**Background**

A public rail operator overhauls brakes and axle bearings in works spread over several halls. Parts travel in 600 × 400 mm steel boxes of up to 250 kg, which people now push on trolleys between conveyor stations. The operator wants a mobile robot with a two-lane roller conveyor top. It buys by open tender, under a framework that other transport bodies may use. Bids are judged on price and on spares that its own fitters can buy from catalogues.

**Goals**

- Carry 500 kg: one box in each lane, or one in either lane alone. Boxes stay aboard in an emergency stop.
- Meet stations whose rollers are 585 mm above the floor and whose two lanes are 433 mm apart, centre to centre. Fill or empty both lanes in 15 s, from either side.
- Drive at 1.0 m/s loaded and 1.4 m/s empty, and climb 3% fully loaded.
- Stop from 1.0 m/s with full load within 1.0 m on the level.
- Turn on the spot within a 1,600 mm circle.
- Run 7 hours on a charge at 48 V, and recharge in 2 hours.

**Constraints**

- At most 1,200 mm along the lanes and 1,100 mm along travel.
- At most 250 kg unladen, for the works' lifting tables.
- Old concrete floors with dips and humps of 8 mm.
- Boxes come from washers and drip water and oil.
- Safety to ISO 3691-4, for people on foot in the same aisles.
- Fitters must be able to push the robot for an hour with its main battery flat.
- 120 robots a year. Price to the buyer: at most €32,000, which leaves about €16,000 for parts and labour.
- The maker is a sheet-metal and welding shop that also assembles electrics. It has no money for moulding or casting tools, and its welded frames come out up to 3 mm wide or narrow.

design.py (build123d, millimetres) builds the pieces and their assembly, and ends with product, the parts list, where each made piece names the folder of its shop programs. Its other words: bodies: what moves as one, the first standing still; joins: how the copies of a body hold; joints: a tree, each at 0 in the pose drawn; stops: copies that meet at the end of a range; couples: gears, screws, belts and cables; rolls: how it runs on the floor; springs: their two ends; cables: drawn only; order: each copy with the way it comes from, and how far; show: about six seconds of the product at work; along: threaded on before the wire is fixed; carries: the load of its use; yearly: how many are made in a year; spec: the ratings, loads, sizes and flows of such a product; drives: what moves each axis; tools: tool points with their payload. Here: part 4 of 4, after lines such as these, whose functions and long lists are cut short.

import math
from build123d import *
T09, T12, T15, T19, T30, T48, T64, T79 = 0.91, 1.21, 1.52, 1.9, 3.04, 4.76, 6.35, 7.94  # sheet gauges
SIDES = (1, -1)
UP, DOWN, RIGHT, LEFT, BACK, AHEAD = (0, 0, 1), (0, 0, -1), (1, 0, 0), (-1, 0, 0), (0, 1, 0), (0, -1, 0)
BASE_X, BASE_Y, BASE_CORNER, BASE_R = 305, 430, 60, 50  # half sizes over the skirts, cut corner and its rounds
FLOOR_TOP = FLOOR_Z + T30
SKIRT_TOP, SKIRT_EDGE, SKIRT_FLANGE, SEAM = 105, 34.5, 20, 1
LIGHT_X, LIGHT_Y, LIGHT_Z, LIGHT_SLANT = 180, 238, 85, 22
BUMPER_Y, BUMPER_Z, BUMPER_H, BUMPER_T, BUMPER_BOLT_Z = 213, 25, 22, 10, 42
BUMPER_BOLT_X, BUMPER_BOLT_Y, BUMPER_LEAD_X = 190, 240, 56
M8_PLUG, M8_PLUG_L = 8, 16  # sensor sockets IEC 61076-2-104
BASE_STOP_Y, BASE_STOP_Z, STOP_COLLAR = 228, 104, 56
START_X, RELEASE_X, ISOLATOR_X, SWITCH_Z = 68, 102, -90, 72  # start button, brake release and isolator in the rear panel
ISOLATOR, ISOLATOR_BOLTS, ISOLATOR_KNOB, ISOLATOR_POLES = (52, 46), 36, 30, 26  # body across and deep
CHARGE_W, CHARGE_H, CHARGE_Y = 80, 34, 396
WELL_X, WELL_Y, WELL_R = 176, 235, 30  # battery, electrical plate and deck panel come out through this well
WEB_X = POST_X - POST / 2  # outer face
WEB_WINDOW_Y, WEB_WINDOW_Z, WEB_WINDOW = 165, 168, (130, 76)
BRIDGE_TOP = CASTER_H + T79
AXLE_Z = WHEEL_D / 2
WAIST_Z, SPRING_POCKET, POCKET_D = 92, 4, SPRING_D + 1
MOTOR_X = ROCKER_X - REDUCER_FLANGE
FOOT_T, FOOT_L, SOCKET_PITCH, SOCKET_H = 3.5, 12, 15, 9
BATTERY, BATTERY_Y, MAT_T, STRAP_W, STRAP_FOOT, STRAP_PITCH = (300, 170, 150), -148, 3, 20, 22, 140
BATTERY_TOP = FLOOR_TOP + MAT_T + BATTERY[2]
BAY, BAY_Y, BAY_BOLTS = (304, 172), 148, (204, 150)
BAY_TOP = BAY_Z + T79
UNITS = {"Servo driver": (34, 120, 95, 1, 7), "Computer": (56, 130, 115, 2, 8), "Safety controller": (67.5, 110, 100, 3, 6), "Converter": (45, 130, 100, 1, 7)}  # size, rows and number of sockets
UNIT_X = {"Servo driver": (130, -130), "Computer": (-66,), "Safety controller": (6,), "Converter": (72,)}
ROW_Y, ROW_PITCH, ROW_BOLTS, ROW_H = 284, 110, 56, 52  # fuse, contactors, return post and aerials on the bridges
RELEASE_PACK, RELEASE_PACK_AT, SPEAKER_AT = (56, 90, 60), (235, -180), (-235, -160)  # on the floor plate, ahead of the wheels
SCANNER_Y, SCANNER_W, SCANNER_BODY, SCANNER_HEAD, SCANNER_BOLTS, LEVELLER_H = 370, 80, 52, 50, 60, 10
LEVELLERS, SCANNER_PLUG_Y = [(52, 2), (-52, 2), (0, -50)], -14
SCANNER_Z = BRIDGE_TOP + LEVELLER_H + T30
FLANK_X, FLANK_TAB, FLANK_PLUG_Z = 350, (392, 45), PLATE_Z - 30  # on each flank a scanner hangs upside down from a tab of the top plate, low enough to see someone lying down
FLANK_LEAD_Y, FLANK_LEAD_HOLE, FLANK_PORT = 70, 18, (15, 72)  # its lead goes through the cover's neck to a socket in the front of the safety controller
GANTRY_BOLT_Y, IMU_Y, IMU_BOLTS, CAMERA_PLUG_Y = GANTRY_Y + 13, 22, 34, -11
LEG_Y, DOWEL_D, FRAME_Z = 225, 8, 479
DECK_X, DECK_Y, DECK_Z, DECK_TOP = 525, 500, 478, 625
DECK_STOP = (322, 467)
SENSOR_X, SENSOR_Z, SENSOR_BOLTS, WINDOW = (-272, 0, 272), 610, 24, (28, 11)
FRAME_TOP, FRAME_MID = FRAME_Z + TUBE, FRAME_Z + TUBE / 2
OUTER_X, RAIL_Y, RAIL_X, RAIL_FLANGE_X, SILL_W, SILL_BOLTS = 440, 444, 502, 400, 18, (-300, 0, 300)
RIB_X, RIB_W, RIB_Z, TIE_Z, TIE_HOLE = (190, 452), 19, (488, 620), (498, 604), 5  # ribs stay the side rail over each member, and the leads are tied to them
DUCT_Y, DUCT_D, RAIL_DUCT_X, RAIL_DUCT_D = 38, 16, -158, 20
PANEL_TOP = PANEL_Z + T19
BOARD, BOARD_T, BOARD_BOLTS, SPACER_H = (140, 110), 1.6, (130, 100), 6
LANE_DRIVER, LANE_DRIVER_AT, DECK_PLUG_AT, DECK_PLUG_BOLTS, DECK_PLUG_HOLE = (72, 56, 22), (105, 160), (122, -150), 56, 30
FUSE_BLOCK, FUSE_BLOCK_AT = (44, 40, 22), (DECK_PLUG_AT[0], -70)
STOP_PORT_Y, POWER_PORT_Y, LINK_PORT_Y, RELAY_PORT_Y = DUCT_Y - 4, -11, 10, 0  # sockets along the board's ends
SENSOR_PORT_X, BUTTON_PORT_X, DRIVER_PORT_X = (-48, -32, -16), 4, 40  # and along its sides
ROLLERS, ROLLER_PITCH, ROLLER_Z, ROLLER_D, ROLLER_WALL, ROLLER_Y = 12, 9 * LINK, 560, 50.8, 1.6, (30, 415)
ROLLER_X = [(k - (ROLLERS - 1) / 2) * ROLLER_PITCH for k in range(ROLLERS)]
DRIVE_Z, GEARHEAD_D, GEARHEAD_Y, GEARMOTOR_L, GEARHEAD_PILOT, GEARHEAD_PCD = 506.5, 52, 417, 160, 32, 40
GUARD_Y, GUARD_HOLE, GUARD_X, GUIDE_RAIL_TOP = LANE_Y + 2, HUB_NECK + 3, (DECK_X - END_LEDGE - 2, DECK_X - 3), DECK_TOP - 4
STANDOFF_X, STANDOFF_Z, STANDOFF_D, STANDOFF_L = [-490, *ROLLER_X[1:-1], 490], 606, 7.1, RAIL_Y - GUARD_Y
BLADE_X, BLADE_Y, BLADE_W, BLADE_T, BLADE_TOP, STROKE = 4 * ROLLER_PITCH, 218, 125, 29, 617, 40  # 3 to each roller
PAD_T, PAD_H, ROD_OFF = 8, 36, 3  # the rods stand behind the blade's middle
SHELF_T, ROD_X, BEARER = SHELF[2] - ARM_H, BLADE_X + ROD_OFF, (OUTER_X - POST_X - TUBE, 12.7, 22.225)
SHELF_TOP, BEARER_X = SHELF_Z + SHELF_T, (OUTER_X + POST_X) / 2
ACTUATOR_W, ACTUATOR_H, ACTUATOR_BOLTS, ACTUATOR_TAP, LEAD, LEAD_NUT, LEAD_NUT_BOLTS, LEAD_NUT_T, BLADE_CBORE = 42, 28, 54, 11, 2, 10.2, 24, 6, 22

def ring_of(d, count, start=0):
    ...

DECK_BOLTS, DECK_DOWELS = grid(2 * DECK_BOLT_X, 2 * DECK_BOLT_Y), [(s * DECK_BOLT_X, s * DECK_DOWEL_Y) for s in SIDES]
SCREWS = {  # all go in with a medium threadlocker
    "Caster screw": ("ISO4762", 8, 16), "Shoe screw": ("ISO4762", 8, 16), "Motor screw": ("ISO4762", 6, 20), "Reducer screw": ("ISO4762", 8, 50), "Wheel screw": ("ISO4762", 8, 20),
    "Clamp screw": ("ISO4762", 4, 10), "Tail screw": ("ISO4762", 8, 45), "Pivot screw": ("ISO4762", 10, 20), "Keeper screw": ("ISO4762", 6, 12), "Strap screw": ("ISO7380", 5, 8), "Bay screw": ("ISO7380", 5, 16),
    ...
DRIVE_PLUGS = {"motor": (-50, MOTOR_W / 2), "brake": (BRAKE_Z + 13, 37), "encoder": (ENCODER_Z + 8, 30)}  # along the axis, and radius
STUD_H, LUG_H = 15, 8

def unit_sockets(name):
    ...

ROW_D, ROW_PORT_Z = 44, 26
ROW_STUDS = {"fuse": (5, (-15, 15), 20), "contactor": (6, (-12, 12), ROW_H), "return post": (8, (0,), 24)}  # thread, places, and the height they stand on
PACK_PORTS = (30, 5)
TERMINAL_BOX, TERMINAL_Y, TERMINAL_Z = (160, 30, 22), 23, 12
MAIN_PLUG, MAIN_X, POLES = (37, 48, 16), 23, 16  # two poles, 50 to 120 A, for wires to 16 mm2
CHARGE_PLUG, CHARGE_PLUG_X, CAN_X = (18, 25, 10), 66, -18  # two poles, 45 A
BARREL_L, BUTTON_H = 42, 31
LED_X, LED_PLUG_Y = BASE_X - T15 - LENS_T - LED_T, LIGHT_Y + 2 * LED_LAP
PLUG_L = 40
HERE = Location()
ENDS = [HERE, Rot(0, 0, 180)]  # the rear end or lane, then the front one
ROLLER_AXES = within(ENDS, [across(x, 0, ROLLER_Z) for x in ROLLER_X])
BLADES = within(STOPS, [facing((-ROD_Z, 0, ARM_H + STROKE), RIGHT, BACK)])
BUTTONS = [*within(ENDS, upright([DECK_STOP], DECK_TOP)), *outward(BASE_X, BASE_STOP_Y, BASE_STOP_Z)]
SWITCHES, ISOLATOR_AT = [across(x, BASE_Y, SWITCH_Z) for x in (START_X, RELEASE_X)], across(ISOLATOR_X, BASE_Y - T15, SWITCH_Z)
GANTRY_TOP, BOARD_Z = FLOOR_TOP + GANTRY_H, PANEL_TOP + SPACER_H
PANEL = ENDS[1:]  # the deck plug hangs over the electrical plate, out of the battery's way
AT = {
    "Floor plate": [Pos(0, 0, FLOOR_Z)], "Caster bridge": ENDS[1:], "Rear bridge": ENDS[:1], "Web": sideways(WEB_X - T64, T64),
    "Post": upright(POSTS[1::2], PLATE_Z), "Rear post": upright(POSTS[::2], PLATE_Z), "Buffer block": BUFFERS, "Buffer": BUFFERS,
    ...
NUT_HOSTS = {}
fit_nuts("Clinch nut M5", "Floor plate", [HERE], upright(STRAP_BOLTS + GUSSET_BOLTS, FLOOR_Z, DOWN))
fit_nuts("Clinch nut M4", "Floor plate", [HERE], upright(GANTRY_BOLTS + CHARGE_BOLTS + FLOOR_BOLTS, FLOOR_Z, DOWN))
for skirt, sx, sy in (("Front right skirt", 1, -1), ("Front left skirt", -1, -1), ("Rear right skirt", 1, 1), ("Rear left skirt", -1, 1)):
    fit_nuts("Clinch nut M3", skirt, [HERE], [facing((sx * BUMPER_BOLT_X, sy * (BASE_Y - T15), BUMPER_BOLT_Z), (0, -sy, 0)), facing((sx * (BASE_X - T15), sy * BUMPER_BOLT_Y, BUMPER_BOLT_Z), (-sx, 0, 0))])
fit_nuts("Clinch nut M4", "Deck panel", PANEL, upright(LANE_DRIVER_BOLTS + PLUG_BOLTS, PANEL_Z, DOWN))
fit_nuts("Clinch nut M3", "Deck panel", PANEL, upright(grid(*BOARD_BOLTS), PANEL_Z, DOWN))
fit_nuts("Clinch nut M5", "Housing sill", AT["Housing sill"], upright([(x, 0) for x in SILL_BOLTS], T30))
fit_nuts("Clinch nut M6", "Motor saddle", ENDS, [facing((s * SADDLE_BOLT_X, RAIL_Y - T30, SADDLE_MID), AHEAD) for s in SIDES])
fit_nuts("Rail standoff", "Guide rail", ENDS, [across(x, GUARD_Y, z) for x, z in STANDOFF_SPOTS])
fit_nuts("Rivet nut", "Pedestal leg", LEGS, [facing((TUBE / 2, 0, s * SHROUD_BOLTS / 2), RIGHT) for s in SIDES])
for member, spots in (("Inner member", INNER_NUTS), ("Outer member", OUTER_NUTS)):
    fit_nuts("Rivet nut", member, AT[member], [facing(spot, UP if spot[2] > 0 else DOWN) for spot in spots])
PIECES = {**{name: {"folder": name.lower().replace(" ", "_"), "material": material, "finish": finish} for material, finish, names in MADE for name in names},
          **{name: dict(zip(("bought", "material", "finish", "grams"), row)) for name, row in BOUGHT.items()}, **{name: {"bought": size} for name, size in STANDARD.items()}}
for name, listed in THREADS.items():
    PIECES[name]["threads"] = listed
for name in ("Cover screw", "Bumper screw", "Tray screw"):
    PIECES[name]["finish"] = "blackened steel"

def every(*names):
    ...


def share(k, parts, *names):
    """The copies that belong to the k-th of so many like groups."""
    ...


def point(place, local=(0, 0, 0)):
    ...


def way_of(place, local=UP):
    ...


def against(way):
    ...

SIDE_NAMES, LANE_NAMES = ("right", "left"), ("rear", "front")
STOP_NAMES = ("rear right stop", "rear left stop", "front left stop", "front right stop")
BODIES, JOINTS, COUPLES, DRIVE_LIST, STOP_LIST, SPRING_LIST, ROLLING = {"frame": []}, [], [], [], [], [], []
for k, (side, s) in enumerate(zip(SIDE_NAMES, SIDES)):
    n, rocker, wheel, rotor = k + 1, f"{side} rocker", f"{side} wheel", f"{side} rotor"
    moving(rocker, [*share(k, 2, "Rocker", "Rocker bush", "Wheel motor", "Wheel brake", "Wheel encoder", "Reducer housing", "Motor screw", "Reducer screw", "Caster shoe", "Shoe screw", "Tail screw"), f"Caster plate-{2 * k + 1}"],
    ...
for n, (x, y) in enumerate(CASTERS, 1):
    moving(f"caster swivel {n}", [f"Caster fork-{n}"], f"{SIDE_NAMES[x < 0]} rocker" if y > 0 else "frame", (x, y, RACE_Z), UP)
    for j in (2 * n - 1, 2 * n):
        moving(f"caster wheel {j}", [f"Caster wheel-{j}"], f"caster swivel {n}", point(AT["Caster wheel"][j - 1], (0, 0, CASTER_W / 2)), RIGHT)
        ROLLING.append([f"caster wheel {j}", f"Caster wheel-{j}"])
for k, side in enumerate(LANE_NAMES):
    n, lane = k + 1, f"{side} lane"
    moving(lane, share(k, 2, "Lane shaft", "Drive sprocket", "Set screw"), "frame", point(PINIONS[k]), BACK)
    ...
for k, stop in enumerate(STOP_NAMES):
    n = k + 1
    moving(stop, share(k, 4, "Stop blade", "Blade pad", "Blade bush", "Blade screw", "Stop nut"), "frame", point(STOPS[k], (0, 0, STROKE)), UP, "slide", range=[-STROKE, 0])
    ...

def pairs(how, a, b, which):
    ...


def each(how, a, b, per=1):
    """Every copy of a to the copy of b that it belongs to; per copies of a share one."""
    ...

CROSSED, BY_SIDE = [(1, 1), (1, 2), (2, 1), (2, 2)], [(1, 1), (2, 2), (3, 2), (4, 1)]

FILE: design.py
JOINS = [
    *[j for name in ("Caster bridge", "Rear bridge") for j in (*each("weld", name, "Floor plate"), *each("weld", "Web", name, 2))], *each("weld", "Web", "Floor plate", 2),
    *[j for name in ("Post", "Rear post", "Spring lug") for j in each("weld", name, "Web")], *pairs("weld", "Buffer block", "Web", [(1, 1), (2, 2), (3, 1), (4, 2)]),
    *each("weld", "Post", "Caster bridge", 2), *each("weld", "Battery chock", "Floor plate", 4),
    *each("press", "Rocker bush", "Rocker", 2), *each("clamp", "Reducer input", "Wheel rotor"),
    ["Battery mat-1", "Floor plate-1", "glue"], *each("press", "Charge contact", "Charge block", 2),
    *[[nut, host, "crimp" if nut.startswith("Rivet") else "press"] for nut, host in NUT_HOSTS.items()],
    ["Light lens-1", "Front right skirt-1", "glue"], ["Light lens-2", "Front left skirt-1", "glue"], *each("glue", "LED strip", "Light lens"),
    *pairs("press", "Dowel", "Top plate", [(1, 1), (2, 1)]), *pairs("press", "Dowel", "Deck foot", [(3, 1), (4, 3)]),
    *pairs("weld", "Pedestal leg", "Pedestal ring", [(i, j) for i in (1, 2, 3, 4) for j in (1, 2)]), *pairs("weld", "Weld nut", "Pedestal ring", [(i, 2) for i in (1, 2, 3, 4)]),
    *pairs("weld", "Deck foot", "Inner member", BY_SIDE), *pairs("weld", "Divider post", "Inner member", [(1, 1), (2, 2)]), *pairs("weld", "Divider post", "Outer member", [(3, 1), (4, 2)]),
    *[j for rail in ("Side rail", "Centre rail") for member in ("Inner member", "Outer member") for j in pairs("weld", rail, member, CROSSED)],
    *[j for member in ("Inner member", "Outer member") for j in pairs("weld", "Stop bearer", member, [(2 * i - k, side) for i, side in BY_SIDE for k in (1, 0)])],
    *each("weld", "Rail rib", "Side rail", 4), *each("glue", "Drip strip", "Tray"), *pairs("glue", "Drip strip", "Centre rail", [(1, 2), (2, 1)]), *pairs("press", "Tray plug", "Tray", [(1, 1), (2, 2), (3, 1), (4, 2)]),
    *pairs("weld", "Panel hanger", "Inner member", CROSSED), *each("press", "Guide rod", "Stop shelf", 2), *each("glue", "Blade pad", "Stop blade"),
    *each("press", "Member grommet", "Inner member", 2), *each("press", "Rail grommet", "Side rail"), *each("press", "Blade bush", "Stop blade", 2),
    *each("press", "Roller hub", "Roller tube"), *each("press", "Roller cup", "Roller tube"),
    *each("weld", "Housing top", "Housing wall"), *each("weld", "Housing sill", "Housing wall")]


# ---- Order of assembly
def put(copies, way=None, travel=None):
    return {"put": [copies] if isinstance(copies, str) else copies, **({"from": list(way), "travel": travel} if way else {})}


def aside(name, steps, way, travel):
    return [{"group": name, "steps": steps}, put(f"@{name}", way, travel)]


def along_axis(copies, travel=None):
    """Screws, nuts and washers go in along their own axes."""
    steps = {}
    for copy in copies:
        name, _, n = copy.rpartition("-")
        steps.setdefault((tuple(way_of(AT[name][int(n) - 1])), travel or SCREWS[name][2] + 2), []).append(copy)
    return [put(group, *key) for key, group in steps.items()]


def screws(*names):
    return [step for name in names for step in along_axis(every(name))]


def nuts_in(*hosts):
    return along_axis([nut for nut, host in NUT_HOSTS.items() if host in hosts], 12)


def caster(k):
    return share(k, 4, "Caster plate", "Caster fork", "Caster wheel")


def bogie_steps(k):
    out, mine = (SIDES[k], 0, 0), lambda *names: share(k, 2, *names)
    return aside(f"{SIDE_NAMES[k]} bogie", [
        put(mine("Rocker")), put(mine("Rocker bush")[0], against(out), 25), put(mine("Rocker bush")[1], out, 25),
        put(mine("Reducer housing", "Reducer input", "Reducer output"), against(out), 100), *along_axis(mine("Reducer screw")),
        put(mine("Wheel motor", "Wheel rotor", "Wheel brake", "Wheel encoder"), against(out), 40), *along_axis(mine("Motor screw")), *along_axis(mine("Clamp screw"), 55),
        put(mine("Wheel hub", "Tyre"), out, 45), *along_axis(mine("Wheel screw")),
        *aside(f"{SIDE_NAMES[k]} castor", [put(caster(2 * k)), put(mine("Caster shoe"), UP, 20), *along_axis(mine("Shoe screw"))], DOWN, 30), *along_axis(mine("Tail screw"))], out, 270)


def fitted_switch(copies, place, nut):
    return [put(copies, way_of(place), 55), *along_axis([f"Switch nut-{nut}"], 55)]


def skirt_steps(name, k, front):
    inside = (-SIDES[k], 1, 0)
    extras = [put(f"Light lens-{k + 1}", inside, 20), put(f"LED strip-{k + 1}", inside, 20)] if front else fitted_switch(share(k + 2, 4, "Button body", "Button head"), BUTTONS[k + 2], k + 3)
    return aside(name.lower(), [put(f"{name}-1"), *nuts_in(f"{name}-1"), *extras], (SIDES[k], 0, 0), 70)


def roller_steps(j):
    out, mine = way_of(ROLLER_AXES[j]), lambda *names: share(j, 2 * ROLLERS, *names)
    return aside(f"roller unit {j + 1}", [put(mine("Roller tube")), put(mine("Roller hub", "Hub cone"), out, 20), put(mine("Roller cup", "Cup cone"), against(out), 20), put(mine("Roller axle"), out, 450),
                                          put(mine("Axle clip"), way_of(ROLLER_AXES[j], LEFT), 25)], UP, 100)


def lane_drive_steps(k):
    out, mine = (0, SIDES[k], 0), lambda *names: share(k, 2, *names)
    return aside(f"{LANE_NAMES[k]} gearmotor", [put(mine("Motor saddle")), *nuts_in(*mine("Motor saddle")), put(mine("Lane motor", "Lane shaft"), against(out), 25), *along_axis(mine("Gearhead screw")),
                                                put(mine("Drive sprocket"), out, 20), *along_axis(mine("Set screw"))], UP, 150)


def stop_steps(k):
    mine = lambda *names: share(k, 4, *names)
    blade = aside(f"blade {k + 1}", [put(mine("Stop blade")), put(mine("Blade bush"), DOWN, 50), put(mine("Blade pad"), against(way_of(BLADES[k])), 12)], UP, 60)
    return aside(f"{STOP_NAMES[k]} module", [put(mine("Stop shelf")), put(mine("Guide rod"), UP, 30), put(mine("Stop actuator", "Stop spindle", "Stop nut"), UP, 110), *along_axis(mine("Actuator screw")),
                                             *blade, *along_axis(mine("Blade screw"))], DOWN, 150)


def guide_rail_steps(k):
    return aside(f"{LANE_NAMES[k]} guide rail", [put(f"Guide rail-{k + 1}"), put(share(k, 2, "Rail standoff"), (0, -SIDES[k], 0), 25)], UP, 80)


def spring_steps(k):
    name = f"{SIDE_NAMES[k]} spring"  # it goes in slack, while the rocker hangs on its tail buffer
    return [{"group": name, "steps": [put(f"Rocker spring-{k + 1}"), put(f"Spring seat-{k + 1}", UP, 15)]}, {"put": [f"@{name}"], "path": [[0, 0, SPRING_POCKET + 2], [SIDES[k] * 45, 0, 0], [0, 0, 160]]}]


def housing_steps(k):  # the stop button is plugged in before the housing is let down; the sill passes 8 outside the leads
    mine = lambda *names: share(k, 2, *names)
    return aside(f"{LANE_NAMES[k]} housing", [put(mine("Housing sill")), *nuts_in(*mine("Housing sill")), put(mine("Housing wall"), (0, SIDES[k], 0), 90), put(mine("Housing top"), UP, 40),
                                              *fitted_switch(share(k, 4, "Button body", "Button head"), BUTTONS[k], k + 1)], UP, 160)


DECK_STEPS = [
    put("Inner member-1"), put("Side rail-1", BACK, 20), put(["Inner member-2", *every("Outer member")], AHEAD, 20), put("Side rail-2", AHEAD, 20),
    *[put(share(k, 2, "Rail rib"), (0, s, 0), 20) for k, s in enumerate(SIDES)],
    put(every("Divider post", "Stop bearer"), UP, 45), put(every("Centre rail"), UP, 130), put(every("Deck foot", "Panel hanger"), DOWN, 30), put(every("Dowel")[2:], DOWN, 20), *nuts_in(*every("Inner member", "Outer member")),
    *[put(f"Member grommet-{k + 1}", against(way_of(p)), 45) for k, p in enumerate(AT["Member grommet"])], *[put(f"Rail grommet-{k + 1}", (0, -s, 0), 12) for k, s in enumerate(SIDES)],
    *aside("deck electrics", [put("Deck panel-1"), *nuts_in("Deck panel-1"), put(every("Board spacer"), UP, 10), put("Deck board-1", UP, 10),
                              put(every("Lid spacer"), UP, 10), put("Board lid-1", UP, 20), *screws("Board screw"),
                              put(every("Lane driver", "Deck plug", "Fuse block"), UP, 50), *screws("Panel screw")], DOWN, 60), *screws("Hanger screw"),
    *lane_drive_steps(0), *lane_drive_steps(1), *screws("Saddle screw"),
    *[put(share(k, 4, "Idler stud", "Idler wheel"), UP, 140) for k in range(4)], *[put(share(k, 6, "Jockey stud", "Jockey wheel"), UP, 140) for k in range(6)], *along_axis(every("Idler washer"), 10), *screws("Idler screw"),
    put(every("Tray"), UP, 120), put(every("Chain guard"), UP, 120), *screws("Tray screw"), put(every("Drip strip"), UP, 120),
    *[step for j in range(2 * ROLLERS) for step in roller_steps(j)], *screws("Axle screw"),
    {"put": every("Chain"), "in_place": "threaded"}, put(every("Chain guide"), UP, 50), *screws("Guide screw"), *[put(share(k, 2, "Load sensor"), (0, -s, 0), 20) for k, s in enumerate(SIDES)], *screws("Sensor screw"),
    *guide_rail_steps(0), *guide_rail_steps(1), *screws("Rail screw"),
    put(every("Belly sheet"), DOWN, 20), *screws("Belly screw"), *[step for k in range(4) for step in stop_steps(k)], *screws("Shelf screw")]
ORDER = [
    put("Floor plate-1"), *nuts_in("Floor plate-1"), put(every("Caster bridge", "Rear bridge"), UP, 100), put(every("Battery chock"), UP, 100), put(every("Web"), UP, 220),
    put(every("Post", "Rear post", "Buffer block", "Spring lug"), UP, 140), put(every("Buffer"), DOWN, 15),
    put("Pivot shaft-1", RIGHT, 430), put("Pivot keeper-1", AHEAD, 20), *screws("Keeper screw"), put(caster(1), DOWN, 110), put(caster(3), DOWN, 110), *screws("Caster screw"),
    *bogie_steps(0), *bogie_steps(1), *along_axis(every("Pivot cap"), 10), *screws("Pivot screw"), *spring_steps(0), *spring_steps(1), *screws("Spring screw"),
    *aside("camera", [put("Camera bracket-1"), put("Floor camera-1", DOWN, 110), *screws("Camera screw"), put("Inertial sensor-1", UP, 20), *screws("Gyro screw")], UP, 220), *screws("Bracket screw"),
    put("Battery mat-1", UP, 220), put("Battery-1", UP, 220), put(every("Battery strap"), UP, 220), *screws("Strap screw"), put(every("Bay pillar"), UP, 10),
    *aside("electrics", [put("Electrical plate-1"), put(every(*UNITS), UP, 20), *screws("Unit screw")], UP, 220), *screws("Bay screw"),
    put(every("Fuse", "Contactor", "Return post", "Aerial", "Speaker", "Release battery"), UP, 210), *screws("Row screw", "Floor screw"),
    put(every("Charge block", "Charge contact"), BACK, 80), *screws("Charger screw"),
    *skirt_steps("Front right skirt", 0, True), *skirt_steps("Front left skirt", 1, True), *skirt_steps("Rear right skirt", 0, False), *skirt_steps("Rear left skirt", 1, False),
    *aside("rear panel", [put("Rear panel-1"), *fitted_switch("Start button-1", SWITCHES[0], 5), *fitted_switch("Release switch-1", SWITCHES[1], 6),
                          put("Isolator-1", AHEAD, 20), *screws("Isolator screw")], BACK, 70),
    put("Front panel-1", AHEAD, 30), put(every("Side panel"), UP, 210), *screws("Skirt screw", "Side screw"), put("Bumper-1", AHEAD, 240), put("Bumper-2", BACK, 240), *screws("Bumper screw"),
    put(every("Levelling bush"), UP, 20),
    *[step for k in (0, 1) for step in aside(f"{LANE_NAMES[k]} scanner", [put(share(k, 2, "Scanner plate")), put(f"Scanner-{k + 1}", UP, 20), *along_axis(share(k, 2, "Scanner screw"))], UP, 130)],
    *along_axis(every("Levelling screw"), 130), put(every("Cover pillar"), UP, 20), put("Right cover-1", RIGHT, 340), put("Left cover-1", LEFT, 340), *screws("Cover screw"),
    *aside("plate", [put("Top plate-1"), put(every("Dowel")[:2], UP, 20), put(every("Scanner")[2:], DOWN, 20), *screws("Flank screw")], UP, 30),
    *aside("pedestal", [put("Pedestal ring-1"), put(every("Pedestal leg"), UP, 20), put("Pedestal ring-2", UP, 20), put(every("Weld nut"), DOWN, 12), *nuts_in(*every("Pedestal leg"))], UP, 30),
    put(every("Ring washer")[:4], UP, 10), *screws("Post screw"), *aside("deck", DECK_STEPS, UP, 60), put(every("Ring washer")[4:], UP, 110), *along_axis(every("Deck screw"), 130),
    *[{"put": [plug], "path": [[0, 0, 6], [math.copysign(5, x), 0, 0], [0, 0, 110]]} for plug, (x, _) in zip(every("Tray plug"), DECK_BOLTS)],
    put("Shroud-1", BACK, 310), put("Shroud-2", AHEAD, 310), *screws("Shroud screw"), put("End panel-1", RIGHT, 130), put("End panel-2", LEFT, 130), *screws("End screw"), *housing_steps(0), *housing_steps(1), *screws("Sill screw"),
    put("Divider cap-1", UP, 40), *screws("Divider screw")]


def lead(d, corners, colour="black", first="frame", frame=HERE):
    """A cable along straight runs, with round corners; it starts on the body first."""
    spots, through = [Vector(point(frame, c)) for c in corners], []
    ways = [(b - a).normalized() for a, b in zip(spots, spots[1:])]
    for spot, a, b in zip(spots[1:], ways, ways[1:]):
        run = 3.6 * d * math.tan(math.radians(a.get_angle(b)) / 2)
        through += [(spot - a * run, a), (spot + b * run, b)]
    through = [(spots[0], ways[0]), *through, (spots[-1], ways[-1])]
    through = [q for k, q in enumerate(through) if k == 0 or (q[0] - through[k - 1][0]).length > 0.5]
    return {"d": d, "finish": f"{colour} rubber", "through": [[first if k < 2 else "frame", [round(v, 2) for v in p], [round(v, 4) for v in w]] for k, (p, w) in enumerate(through)]}


def port(name, k, copy=0):
    x, y, z = unit_sockets(name)[k]
    return UNIT_X[name][copy] + x, BAY_Y + y, BAY_TOP + z + SOCKET_H


def down_to(end, z):
    return [(end[0], end[1], z), end]


def arch(a, b, z):
    return [*down_to(a, z)[::-1], *down_to(b, z)]


def turned(corners):
    return [(-x, -y, z) for x, y, z in corners]


def stud(kind, k, j, way=UP):
    """Where a lead leaves the j-th stud of the unit in place k of the rear row: at its tip, or at the rim of its lug."""
    m, xs, high = ROW_STUDS[kind]
    return k * ROW_PITCH + xs[j] + m * way[0], ROW_Y + m * way[1], BRIDGE_TOP + high + (STUD_H if way[2] else LUG_H / 2)


def off_stud(kind, k, j, z=205):
    return down_to(stud(kind, k, j), z)[::-1]


def row_side(k, s):
    return k * ROW_PITCH, ROW_Y + s * (15 + SOCKET_H), BRIDGE_TOP + ROW_PORT_Z


def pole(s):
    """The battery's minus on the right, its plus on the left."""
    return MAIN_X + s * POLES / 2, TERMINAL_FRONT - MAIN_PLUG[1], OVER


def pack_port(k):
    return RELEASE_PACK_AT[0], RELEASE_PACK_AT[1] + PACK_PORTS[k], FLOOR_TOP + RELEASE_PACK[2] + SOCKET_H


def drive_port(name, s, y=0):
    z, r = DRIVE_PLUGS[name]
    return s * (MOTOR_X + z), y, AXLE_Z + r + SOCKET_H


def from_rear(corners, end, level):
    """On from the rear bridge into the well, and over the units to a socket."""
    x, _, z = corners[-1]
    return [*corners, (x, RISER_Y, z), (x, RISER_Y, level), *down_to(end, level)]


def from_front(corners, end, level):
    """On along the duct beside the battery, and over the units to a socket."""
    x, _, z = corners[-1]
    return [*corners, (x, 310 - level, z), (x, 310 - level, level), *down_to(end, level)]


def to_rear_panel(x, y, z):
    """On along the floor plate, under the pivot shaft, and up to a terminal behind the rear panel."""
    return [(x, 290, z), (x, 330, SWITCH_Z), (x, y, SWITCH_Z)]


def down_duct(s, z):
    return [(s * POWER_X, DROP_Y, z), (s * POWER_X, DROP_Y, THICK_Z), (s * POWER_X, 135, THICK_Z)]


def scanner_lead(s):
    y = SCANNER_Y + SCANNER_PLUG_Y
    return [(s * (SCANNER_W / 2 + SOCKET_H), y, UNDER), (s * 68, y, UNDER), (s * 68, ROW_Y + 48, UNDER), (s * 48, ROW_Y + 26, UNDER)]


def front_scanner_lead(s):
    return [*turned(scanner_lead(-s)), (s * 48, -251, UNDER), (s * DUCT_X, -251, 196)]


def flank_lead(s):
    """Through the cover's neck and the web's window, and along the front of the units."""
    out, x, y = s * (FLANK_X + SCANNER_PLUG_Y), UNIT_X["Safety controller"][0] + s * FLANK_PORT[0], BAY_Y - UNITS["Safety controller"][1] / 2 - SOCKET_H
    high, low = FLANK_PLUG_Z, BAY_TOP + FLANK_PORT[1]
    return [(out, SCANNER_W / 2 + SOCKET_H, high), (out, FLANK_LEAD_Y, high), (s * 240, FLANK_LEAD_Y, high), (s * 240, 125, high), (s * 205, 125, low),
            (s * 155, 125, low), (s * 155, y - 18, low), (x, y - 18, low), (x, y, low)]


OVER, UNDER, RISER_Y = BATTERY_TOP + TERMINAL_Z, SCANNER_Z + 30, WELL_Y - 9  # over the battery, under the shoulder, and behind the units
SWITCH_BACK, ROW_PORT = BASE_Y - BARREL_L - SOCKET_H, BRIDGE_TOP + ROW_PORT_Z
DUCT_X, POWER_X = WEB_X - T64 - 14, WEB_X - T64 - 6  # thin and thick leads, along the webs
DROP_Y, THIN_Z, THICK_Z, CROSS_Y = 85, FLOOR_TOP + 6, FLOOR_TOP + 16, -248  # where they go down, their heights over the floor plate, and their way ahead of the battery
TERMINAL_FRONT, TERMINAL_BACK = [BATTERY_Y + TERMINAL_Y - s * TERMINAL_BOX[1] / 2 for s in SIDES]
ISOLATOR_BACK, LUG_Z = BASE_Y - T15 - ISOLATOR[1] - STUD_H, BRIDGE_TOP + ROW_H + LUG_H / 2
FUSE_IN, FUSE_OUT = turned([stud("fuse", 0, j, AHEAD) for j in (0, 1)])
RETURN_IN, SPEAKER_PORT = stud("return post", 1, 0, RIGHT), (SPEAKER_AT[0], SPEAKER_AT[1] - 15 - SOCKET_H, FLOOR_TOP + ROW_PORT_Z)
BUMPER_LEAD = [(-BUMPER_LEAD_X, BASE_Y - M8_PLUG_L, BUMPER_BOLT_Z), (-BUMPER_LEAD_X, 350, BUMPER_BOLT_Z), (-132, 330, BUMPER_BOLT_Z), (-132, 330, UNDER - 12), (-145, 305, UNDER - 12)]
PLUG_END = point(AT["Deck plug"][0], (0, 0, -PLUG_L))
BOARD_X, BOARD_Y, PORT_Z = BOARD[0] / 2 - 3, BOARD[1] / 2 - 3, BOARD_Z + BOARD_T + 3
DRIVER_Z, DRIVER_Y = PANEL_TOP + 10, LANE_DRIVER_AT[1] - LANE_DRIVER[1] / 2 - SOCKET_H
HOUSING_RUN, UNDER_BEARER = RAIL_Y + 27, FRAME_Z + 6


def plug_port(k):
    return DECK_PLUG_AT[0] + 15 * k, DECK_PLUG_AT[1] + 20 + SOCKET_H, DRIVER_Z


def fuse_port(k, s):
    return FUSE_BLOCK_AT[0] + 15 * k, FUSE_BLOCK_AT[1] + s * (FUSE_BLOCK[1] / 2 + SOCKET_H), DRIVER_Z


def into_housing(x, k, to_x):
    """From the board's side, past the gearmotor, through the rail's grommet, and along the ribs' lower ties."""
    (dx, dz), y = ring_of(7, 4, 45)[(k + 1) % 4], HOUSING_RUN - 3 * (k > 1)
    return [(x, BOARD_Y, PORT_Z), (x, 200 + 6 * k, PORT_Z), (RAIL_DUCT_X + dx, 370, DRIVE_Z + dz), (RAIL_DUCT_X + dx, y, DRIVE_Z + dz), (to_x, y, TIE_Z[0] + 4 * (k == 3))]

def lane_leads(frame):
    driver_x, stop_z = LANE_DRIVER_AT[0], SHELF_TOP + 13
    motor_out = (driver_x - LANE_DRIVER[0] / 2 - SOCKET_H, LANE_DRIVER_AT[1] + 19, PANEL_TOP + 11)
    runs = [(6, [motor_out, (0, motor_out[1], motor_out[2]), (0, GEARHEAD_Y - GEARMOTOR_L - 32, DRIVE_Z), (0, GEARHEAD_Y - GEARMOTOR_L - SOCKET_H, DRIVE_Z)], "orange"),
            (3, [(DRIVER_PORT_X, BOARD_Y, PORT_Z), (DRIVER_PORT_X, 75, PORT_Z), (driver_x - 20, 100, DRIVER_Z), (driver_x - 20, DRIVER_Y, DRIVER_Z)], "grey")]
    for s in SIDES:
        y, x = BLADE_Y + 11 * s, ROD_X - ACTUATOR_W / 2 - SOCKET_H
        runs.append((4, [(s * BOARD_X, STOP_PORT_Y, PORT_Z), (s * 100, STOP_PORT_Y, PORT_Z), (s * 150, DUCT_Y, FRAME_MID), (s * 260, DUCT_Y, FRAME_MID),
                         (s * 260, 100, UNDER_BEARER), (s * 260, 170, UNDER_BEARER), (s * 260, y, stop_z), (s * x, y, stop_z)], "grey"))
    for k, (x, at) in enumerate(zip(SENSOR_X, SENSOR_PORT_X)):
        runs.append((3, [*into_housing(at, k, x), (x, HOUSING_RUN, SENSOR_Z), (x, RAIL_Y + M8_PLUG_L, SENSOR_Z)], "black"))
    up, down, (x, y) = RIB_X[0] - 18, RIB_X[0] + 18, DECK_STOP  # from the rib's upper tie, a loop hangs that lets the housing be lifted off
    runs.append((3, [*into_housing(BUTTON_PORT_X, 3, up), (up, HOUSING_RUN, TIE_Z[1]), (down, HOUSING_RUN, TIE_Z[1]), (down, y, 515), (x, y, 515), (x, y, DECK_TOP - BARREL_L - SOCKET_H)], "yellow"))
    return [lead(d, corners, colour, frame=frame) for d, corners, colour in runs]


def panel_leads():
    (x, y), (_, fuse_y), driver_x, low, high = DECK_PLUG_AT, FUSE_BLOCK_AT, LANE_DRIVER_AT[0], DRIVER_Z - 5, DRIVER_Z + 10
    runs = [(8, [plug_port(0), fuse_port(0, -1)], "red"), (4, [fuse_port(-1, 1), (fuse_port(-1, 1)[0], POWER_PORT_Y, DRIVER_Z - 4), (BOARD_X, POWER_PORT_Y, PORT_Z)], "red"),
            (4, [plug_port(-1), (plug_port(-1)[0], -112, DRIVER_Z), (83, -99, low), (83, LINK_PORT_Y, low), (BOARD_X, LINK_PORT_Y, PORT_Z)], "grey"),
            (6, [fuse_port(1, 1), (fuse_port(1, 1)[0], -20, low), (fuse_port(1, 1)[0], 60, low), (driver_x + 20, 95, DRIVER_Z), (driver_x + 20, DRIVER_Y, DRIVER_Z)], "red"),
            (6, [(x - FUSE_BLOCK[0] / 2 - SOCKET_H, fuse_y - 12, DRIVER_Z + 6), (-driver_x - 20, fuse_y - 12, DRIVER_Z + 12), (-driver_x - 20, -DRIVER_Y, DRIVER_Z)], "red"),
            (4, [plug_port(1), (plug_port(1)[0], -112, DRIVER_Z), (162, -99, low), (162, 60, low), (driver_x, 90, DRIVER_Z + 8), (driver_x, DRIVER_Y, DRIVER_Z)], "yellow"),
            (4, [(x, y - 20 - SOCKET_H, DRIVER_Z), (x, -200, DRIVER_Z), (70, -200, high), (70, -98, high), (-driver_x, -98, high), (-driver_x, -DRIVER_Y, DRIVER_Z)], "yellow"),
            (4, [(x - 22 - SOCKET_H, y + 12, DRIVER_Z), (75, y + 12, DRIVER_Z), (45, -120, low - 2), (-90, -75, low - 2), (-90, -30, low - 2), (-90, RELAY_PORT_Y, PORT_Z), (-BOARD_X, RELAY_PORT_Y, PORT_Z)], "yellow")]
    return [lead(d, corners, colour, frame=PANEL[0]) for d, corners, colour in runs]


def side_leads(k, s):
    driver, safety, rocker = lambda j: port("Servo driver", j, k), lambda j: port("Safety controller", j + 12 - 12 * k), f"{SIDE_NAMES[k]} rocker"
    button, light = (s * (BASE_X - BARREL_L - SOCKET_H), BASE_STOP_Y, BASE_STOP_Z), (s * (LED_X - 2.5), -LED_PLUG_Y, (LIGHT_Z + SKIRT_TOP) / 2)
    brake = drive_port("brake", s)
    release = [*down_to(brake, 145)[::-1], (brake[0], 51, 145), (brake[0], 51, THIN_Z), (brake[0], 240, THIN_Z), *to_rear_panel(RELEASE_X - 5 + 2 * s, SWITCH_BACK, THIN_Z)]
    return [lead(4, arch(port("Computer", 4 + 8 * (1 - k)), driver(4), 270 - 20 * k), "grey"), lead(4, arch(port("Converter", 5 - k), driver(5), 240 + 38 * k)),
            lead(4, arch(safety(2), driver(3), 257), "yellow"), lead(4, release, "yellow", rocker),
            lead(5, arch(drive_port("encoder", s, 6), driver(1), 238), "green", rocker), lead(4, arch(drive_port("encoder", s, -6), safety(1), 268), "green", rocker),
            lead(8, arch(drive_port("motor", s), driver(0), 246), "orange", rocker),
            lead(4, [button, (s * 238, *button[1:]), (s * 238, WEB_WINDOW_Y, 185), (s * 156, WEB_WINDOW_Y, 185), (s * 156, WEB_WINDOW_Y, 284), *down_to(safety(3), 284)], "yellow"),
            lead(3, from_front([light, (light[0], -225, light[2]), (s * 262, -205, 110), (s * 225, -205, 162), (s * DUCT_X, -205, 162)], port("Computer", 8 - 8 * k), 274)),
            lead(3, from_front([*turned([row_side(-s, -1), (-s * ROW_PITCH, 244, ROW_PORT)]), (s * DUCT_X, -244, 172)], port("Computer", 9 - 8 * k), 280))]


# Supply rails
#   48 V, 60 A, on 10 mm2 with ring lugs: battery plug > fuse > isolator > two contactors in series; the return runs from the return post to the battery plug.
#     From there 6 mm2 go to the screw terminals of the two servo drivers (15 A each, peak 45 A), and 4 mm2 to the converter's.
#     The charge block feeds the battery's charge port at 20 A; the battery keeps that port dead until the robot has docked.
#   24 V, 30 A: converter, fed ahead of the contactors > computer (1 A), servo drivers' logic (0.5 A), safety controller with four scanners, contactor coils and brakes (2.8 A),
#     and on 4 mm2 the deck plug (14 A, peak 26) > fuse block > two lane drivers (10 A each, on 1.5 mm2) and the deck board (3 A, on 0.5 mm2).
#   24 V, 1 A for two hours: release battery, kept charged from the computer's I/O > release switch > both brake coils. It needs neither the main battery, nor fuse or isolator.
#   3.3 V, 0.5 A: on the deck board.
# Wheel motor and encoder: their servo driver. Servo drivers, battery and deck board: CAN from the computer.
# Camera, inertial sensor, aerials, speaker, lights and both end scanners' Ethernet: computer. The flank scanners' Ethernet serves only to set their fields.
# Scanners, bumpers, all four stop buttons, the start button and each encoder's second output: safety controller, which picks the scanners' fields by speed and direction.
# Brakes: through the release switch. At "run" they hang on the safety controller; at "push" on the release battery, and both stop channels are open, so nothing can drive.
# A stop opens, each on two channels: both contactors, the servo drivers' and the lane drivers' safe torque off, the brake coils, and the deck board's two relays, which feed the load stops' bridges.
# The safe torque off and relay leads run straight from the safety controller, through the deck plug, and no capacitor hangs on them; the relays' break contacts report back to it.
# Lane motor with Hall sensors: its lane driver (6 A, peak 12). Stop actuators with end switches (0.5 A) and load sensors: deck board.
CABLES = [
    lead(7, [pole(-1), (FUSE_IN[0], CROSS_Y, OVER), (FUSE_IN[0], CROSS_Y, FUSE_IN[2]), FUSE_IN], "red"),
    lead(7, [FUSE_OUT, (FUSE_OUT[0], CROSS_Y, FUSE_OUT[2]), (FUSE_OUT[0], CROSS_Y, 215), (-POWER_X, CROSS_Y, 215), *down_duct(-1, 215), *to_rear_panel(ISOLATOR_X + ISOLATOR_POLES / 2, ISOLATOR_BACK, THICK_Z)], "red"),
    lead(7, [(ISOLATOR_X - ISOLATOR_POLES / 2, ISOLATOR_BACK, SWITCH_Z), (ISOLATOR_X - ISOLATOR_POLES / 2, 340, SWITCH_Z), (stud("contactor", -1, 0)[0], 340, LUG_Z), stud("contactor", -1, 0, BACK)], "red"),
    lead(7, [stud("contactor", -1, 1, AHEAD), *[(stud("contactor", k, j)[0], 242, LUG_Z) for k, j in ((-1, 1), (0, 0))], stud("contactor", 0, 0, AHEAD)], "red"),
    lead(7, [pole(1), (pole(1)[0], CROSS_Y, OVER), (POWER_X, CROSS_Y, 225), (POWER_X, ROW_Y, 225), (POWER_X, ROW_Y, RETURN_IN[2]), RETURN_IN], "blue"),
    lead(6, from_rear(off_stud("contactor", 0, 1), port("Servo driver", 6, 1), 292), "red"),
    lead(6, from_rear([stud("contactor", 0, 1, RIGHT), (40, ROW_Y, LUG_Z)], port("Servo driver", 6), 292), "red"), lead(5, from_rear(off_stud("contactor", -1, 0), port("Converter", 6), 316), "red"),
    lead(6, [*off_stud("return post", 1, 0), (145, RISER_Y, 205), (145, RISER_Y, 304), *down_to(port("Servo driver", 2), 304)], "blue"),
    lead(6, from_rear([stud("return post", 1, 0, AHEAD)], port("Servo driver", 2, 1), 324), "blue"),
    lead(5, [*from_rear([stud("return post", 1, 0, LEFT), (82, ROW_Y, RETURN_IN[2])], port("Converter", 0), 284)[:-2], (86, 135, 284), *down_to(port("Converter", 0), 284)], "blue"),
    lead(7, [(CHARGE_PLUG_X, TERMINAL_FRONT - CHARGE_PLUG[1], OVER), (CHARGE_PLUG_X, CROSS_Y + 10, OVER), (POWER_X, CROSS_Y + 10, 215), *down_duct(1, 215), *to_rear_panel(0, CHARGE_Y - 10 - CHARGE_PLUG[1], THICK_Z)], "orange"),
    lead(4, [(CAN_X, TERMINAL_BACK + SOCKET_H, OVER), (CAN_X, -70, OVER), (CAN_X, 20, 288), *down_to(port("Computer", 10), 288)], "grey"),
    lead(6, from_rear([(RELEASE_X + 2, SWITCH_BACK, SWITCH_Z), (RELEASE_X + 2, 350, SWITCH_Z), (92, 350, 170), (92, 300, 170)], port("Safety controller", 12), 310), "yellow"),
    lead(4, [*down_to(pack_port(0), 145)[::-1], (DUCT_X, pack_port(0)[1], 145), (DUCT_X - 4, 100, 145), (DUCT_X - 4, 100, THIN_Z), (DUCT_X - 4, 170, THIN_Z), *to_rear_panel(RELEASE_X + 7, SWITCH_BACK, THIN_Z)], "red"),
    lead(3, from_front([*down_to(pack_port(1), 153)[::-1], (DUCT_X - 7, pack_port(1)[1], 153)], port("Computer", 6), 330)),
    lead(4, arch(port("Converter", 2), port("Computer", 11), 262)), lead(4, arch(port("Converter", 3), port("Safety controller", 9), 234)),
    lead(4, arch(port("Computer", 13), port("Safety controller", 10), 248), "grey"),
    *[lead(3, from_rear([row_side(k, -1)], port("Safety controller", j), level), "yellow") for k, j, level in ((0, 11, 236), (-1, 5, 264))],
    lead(4, from_rear(scanner_lead(1), port("Safety controller", 17), 236), "yellow"), lead(4, from_rear(scanner_lead(-1), port("Computer", 7), 250), "green"),
    lead(4, from_front(front_scanner_lead(1), port("Safety controller", 6), 294), "yellow"), lead(4, from_front(front_scanner_lead(-1), port("Computer", 2), 294), "green"),
    lead(3, from_rear(BUMPER_LEAD, port("Safety controller", 4), 273), "yellow"), lead(3, from_front([*turned(BUMPER_LEAD), (DUCT_X, -270, 206)], port("Safety controller", 7), 306), "yellow"),
    lead(3, from_rear([(START_X, SWITCH_BACK, SWITCH_Z), (START_X, 358, SWITCH_Z), (80, 355, 92), (80, 355, UNDER + 12), (62, 310, UNDER + 12)], port("Safety controller", 16), 246)),
    lead(4, arch((0, CAMERA_PLUG_Y, GANTRY_TOP - T30 + SOCKET_H), port("Computer", 3), 302), "green"), lead(3, arch((0, IMU_Y, GANTRY_TOP + 10 + SOCKET_H), port("Computer", 5), 308)),
    lead(3, from_front([SPEAKER_PORT, (SPEAKER_AT[0], -197, SPEAKER_PORT[2]), (SPEAKER_AT[0], -197, 145), (7 - DUCT_X, -197, 145)], port("Computer", 15), 335)),
    *[lead(d, [a, (a[0], a[1], 345), (PLUG_END[0] + dx, PLUG_END[1] + dy, 405), (PLUG_END[0] + dx, PLUG_END[1] + dy, PLUG_END[2])], colour)
      for d, a, (dx, dy), colour in zip((8, 6, 4), (port("Converter", 1), port("Safety controller", 8), port("Computer", 14)), ring_of(14, 3), ("red", "yellow", "grey"))],
    *[lead(4, flank_lead(s), "yellow") for s in SIDES], *side_leads(0, 1), *side_leads(1, -1), *lane_leads(ENDS[0]), *lane_leads(ENDS[1]), *panel_leads()]

PAYLOAD, LOADED = 500, range(3, 9)
product = {
    "name": "Twin-lane roller-top mobile robot, 500 kg", "yearly": 120, "pieces": PIECES, "bodies": BODIES, "joins": JOINS, "joints": JOINTS, "stops": STOP_LIST, "springs": SPRING_LIST,
    "couples": COUPLES, "drives": DRIVE_LIST, "rolls": {"along": list(AHEAD), "wheels": ROLLING}, "cables": CABLES, "order": ORDER,
    # A load's weight stays over the axles while the rollers turn; at a rolling resistance of 0.05 a lane asks 3.1 N m.
    "tools": [{"on": f"Roller axle-{k * ROLLERS + 6}", "at": point(ROLLER_AXES[k * ROLLERS + 5], (0, -ROLLER_D / 2, BLADE_Y)), "payload_kg": PAYLOAD / 2} for k in (0, 1)],
    "carries": [{"on": [f"Roller tube-{k * ROLLERS + j + 1}" for j in LOADED], "newtons": round(PAYLOAD / 2 * 9.81)} for k in (0, 1)],
    "spec": {"size": [2 * DECK_X, 2 * DECK_Y, 650], "grams": 228000, "volts": 48, "run_hours": 7,
             "loads": [{"on": "Stop blade-1", "newtons": 3200, "way": list(RIGHT), "at": [BLADE_X - BLADE_T / 2 + PAD_T, BLADE_Y, 600]}, {"joint": "rear lane", "newton_metres": 16},
                       {"on": "Guide rail-1", "newtons": 630, "way": list(BACK), "at": [ROLLER_X[-1], GUARD_Y, STANDOFF_Z]},  # a skewed box at the lane's mouth
                       {"on": "Side panel-1", "newtons": 300, "way": list(LEFT), "at": [BASE_X, 0, SKIRT_TOP - 5]}]},  # a shoe or a pallet
    # One lane works at a time: 250 kg half handed over tips the frame with 270 N m, and its own weight, less the far rocker's spring, holds it with 370.
    "show": [{"light": True, "seconds": 0.3}, {"move": {"roll": 400}, "seconds": 1.2}, {"move": {"rear right stop": -STROKE}, "seconds": 1}, {"move": {"rear lane": 720}, "seconds": 1.2, "steady": True},
             {"move": {"rear right stop": 0, "front right stop": -STROKE}, "seconds": 1}, {"move": {"front lane": -720}, "seconds": 1.2, "steady": True}, {"move": {"front right stop": 0}, "seconds": 1},
             {"move": {"roll": 0}, "seconds": 1.4}]}
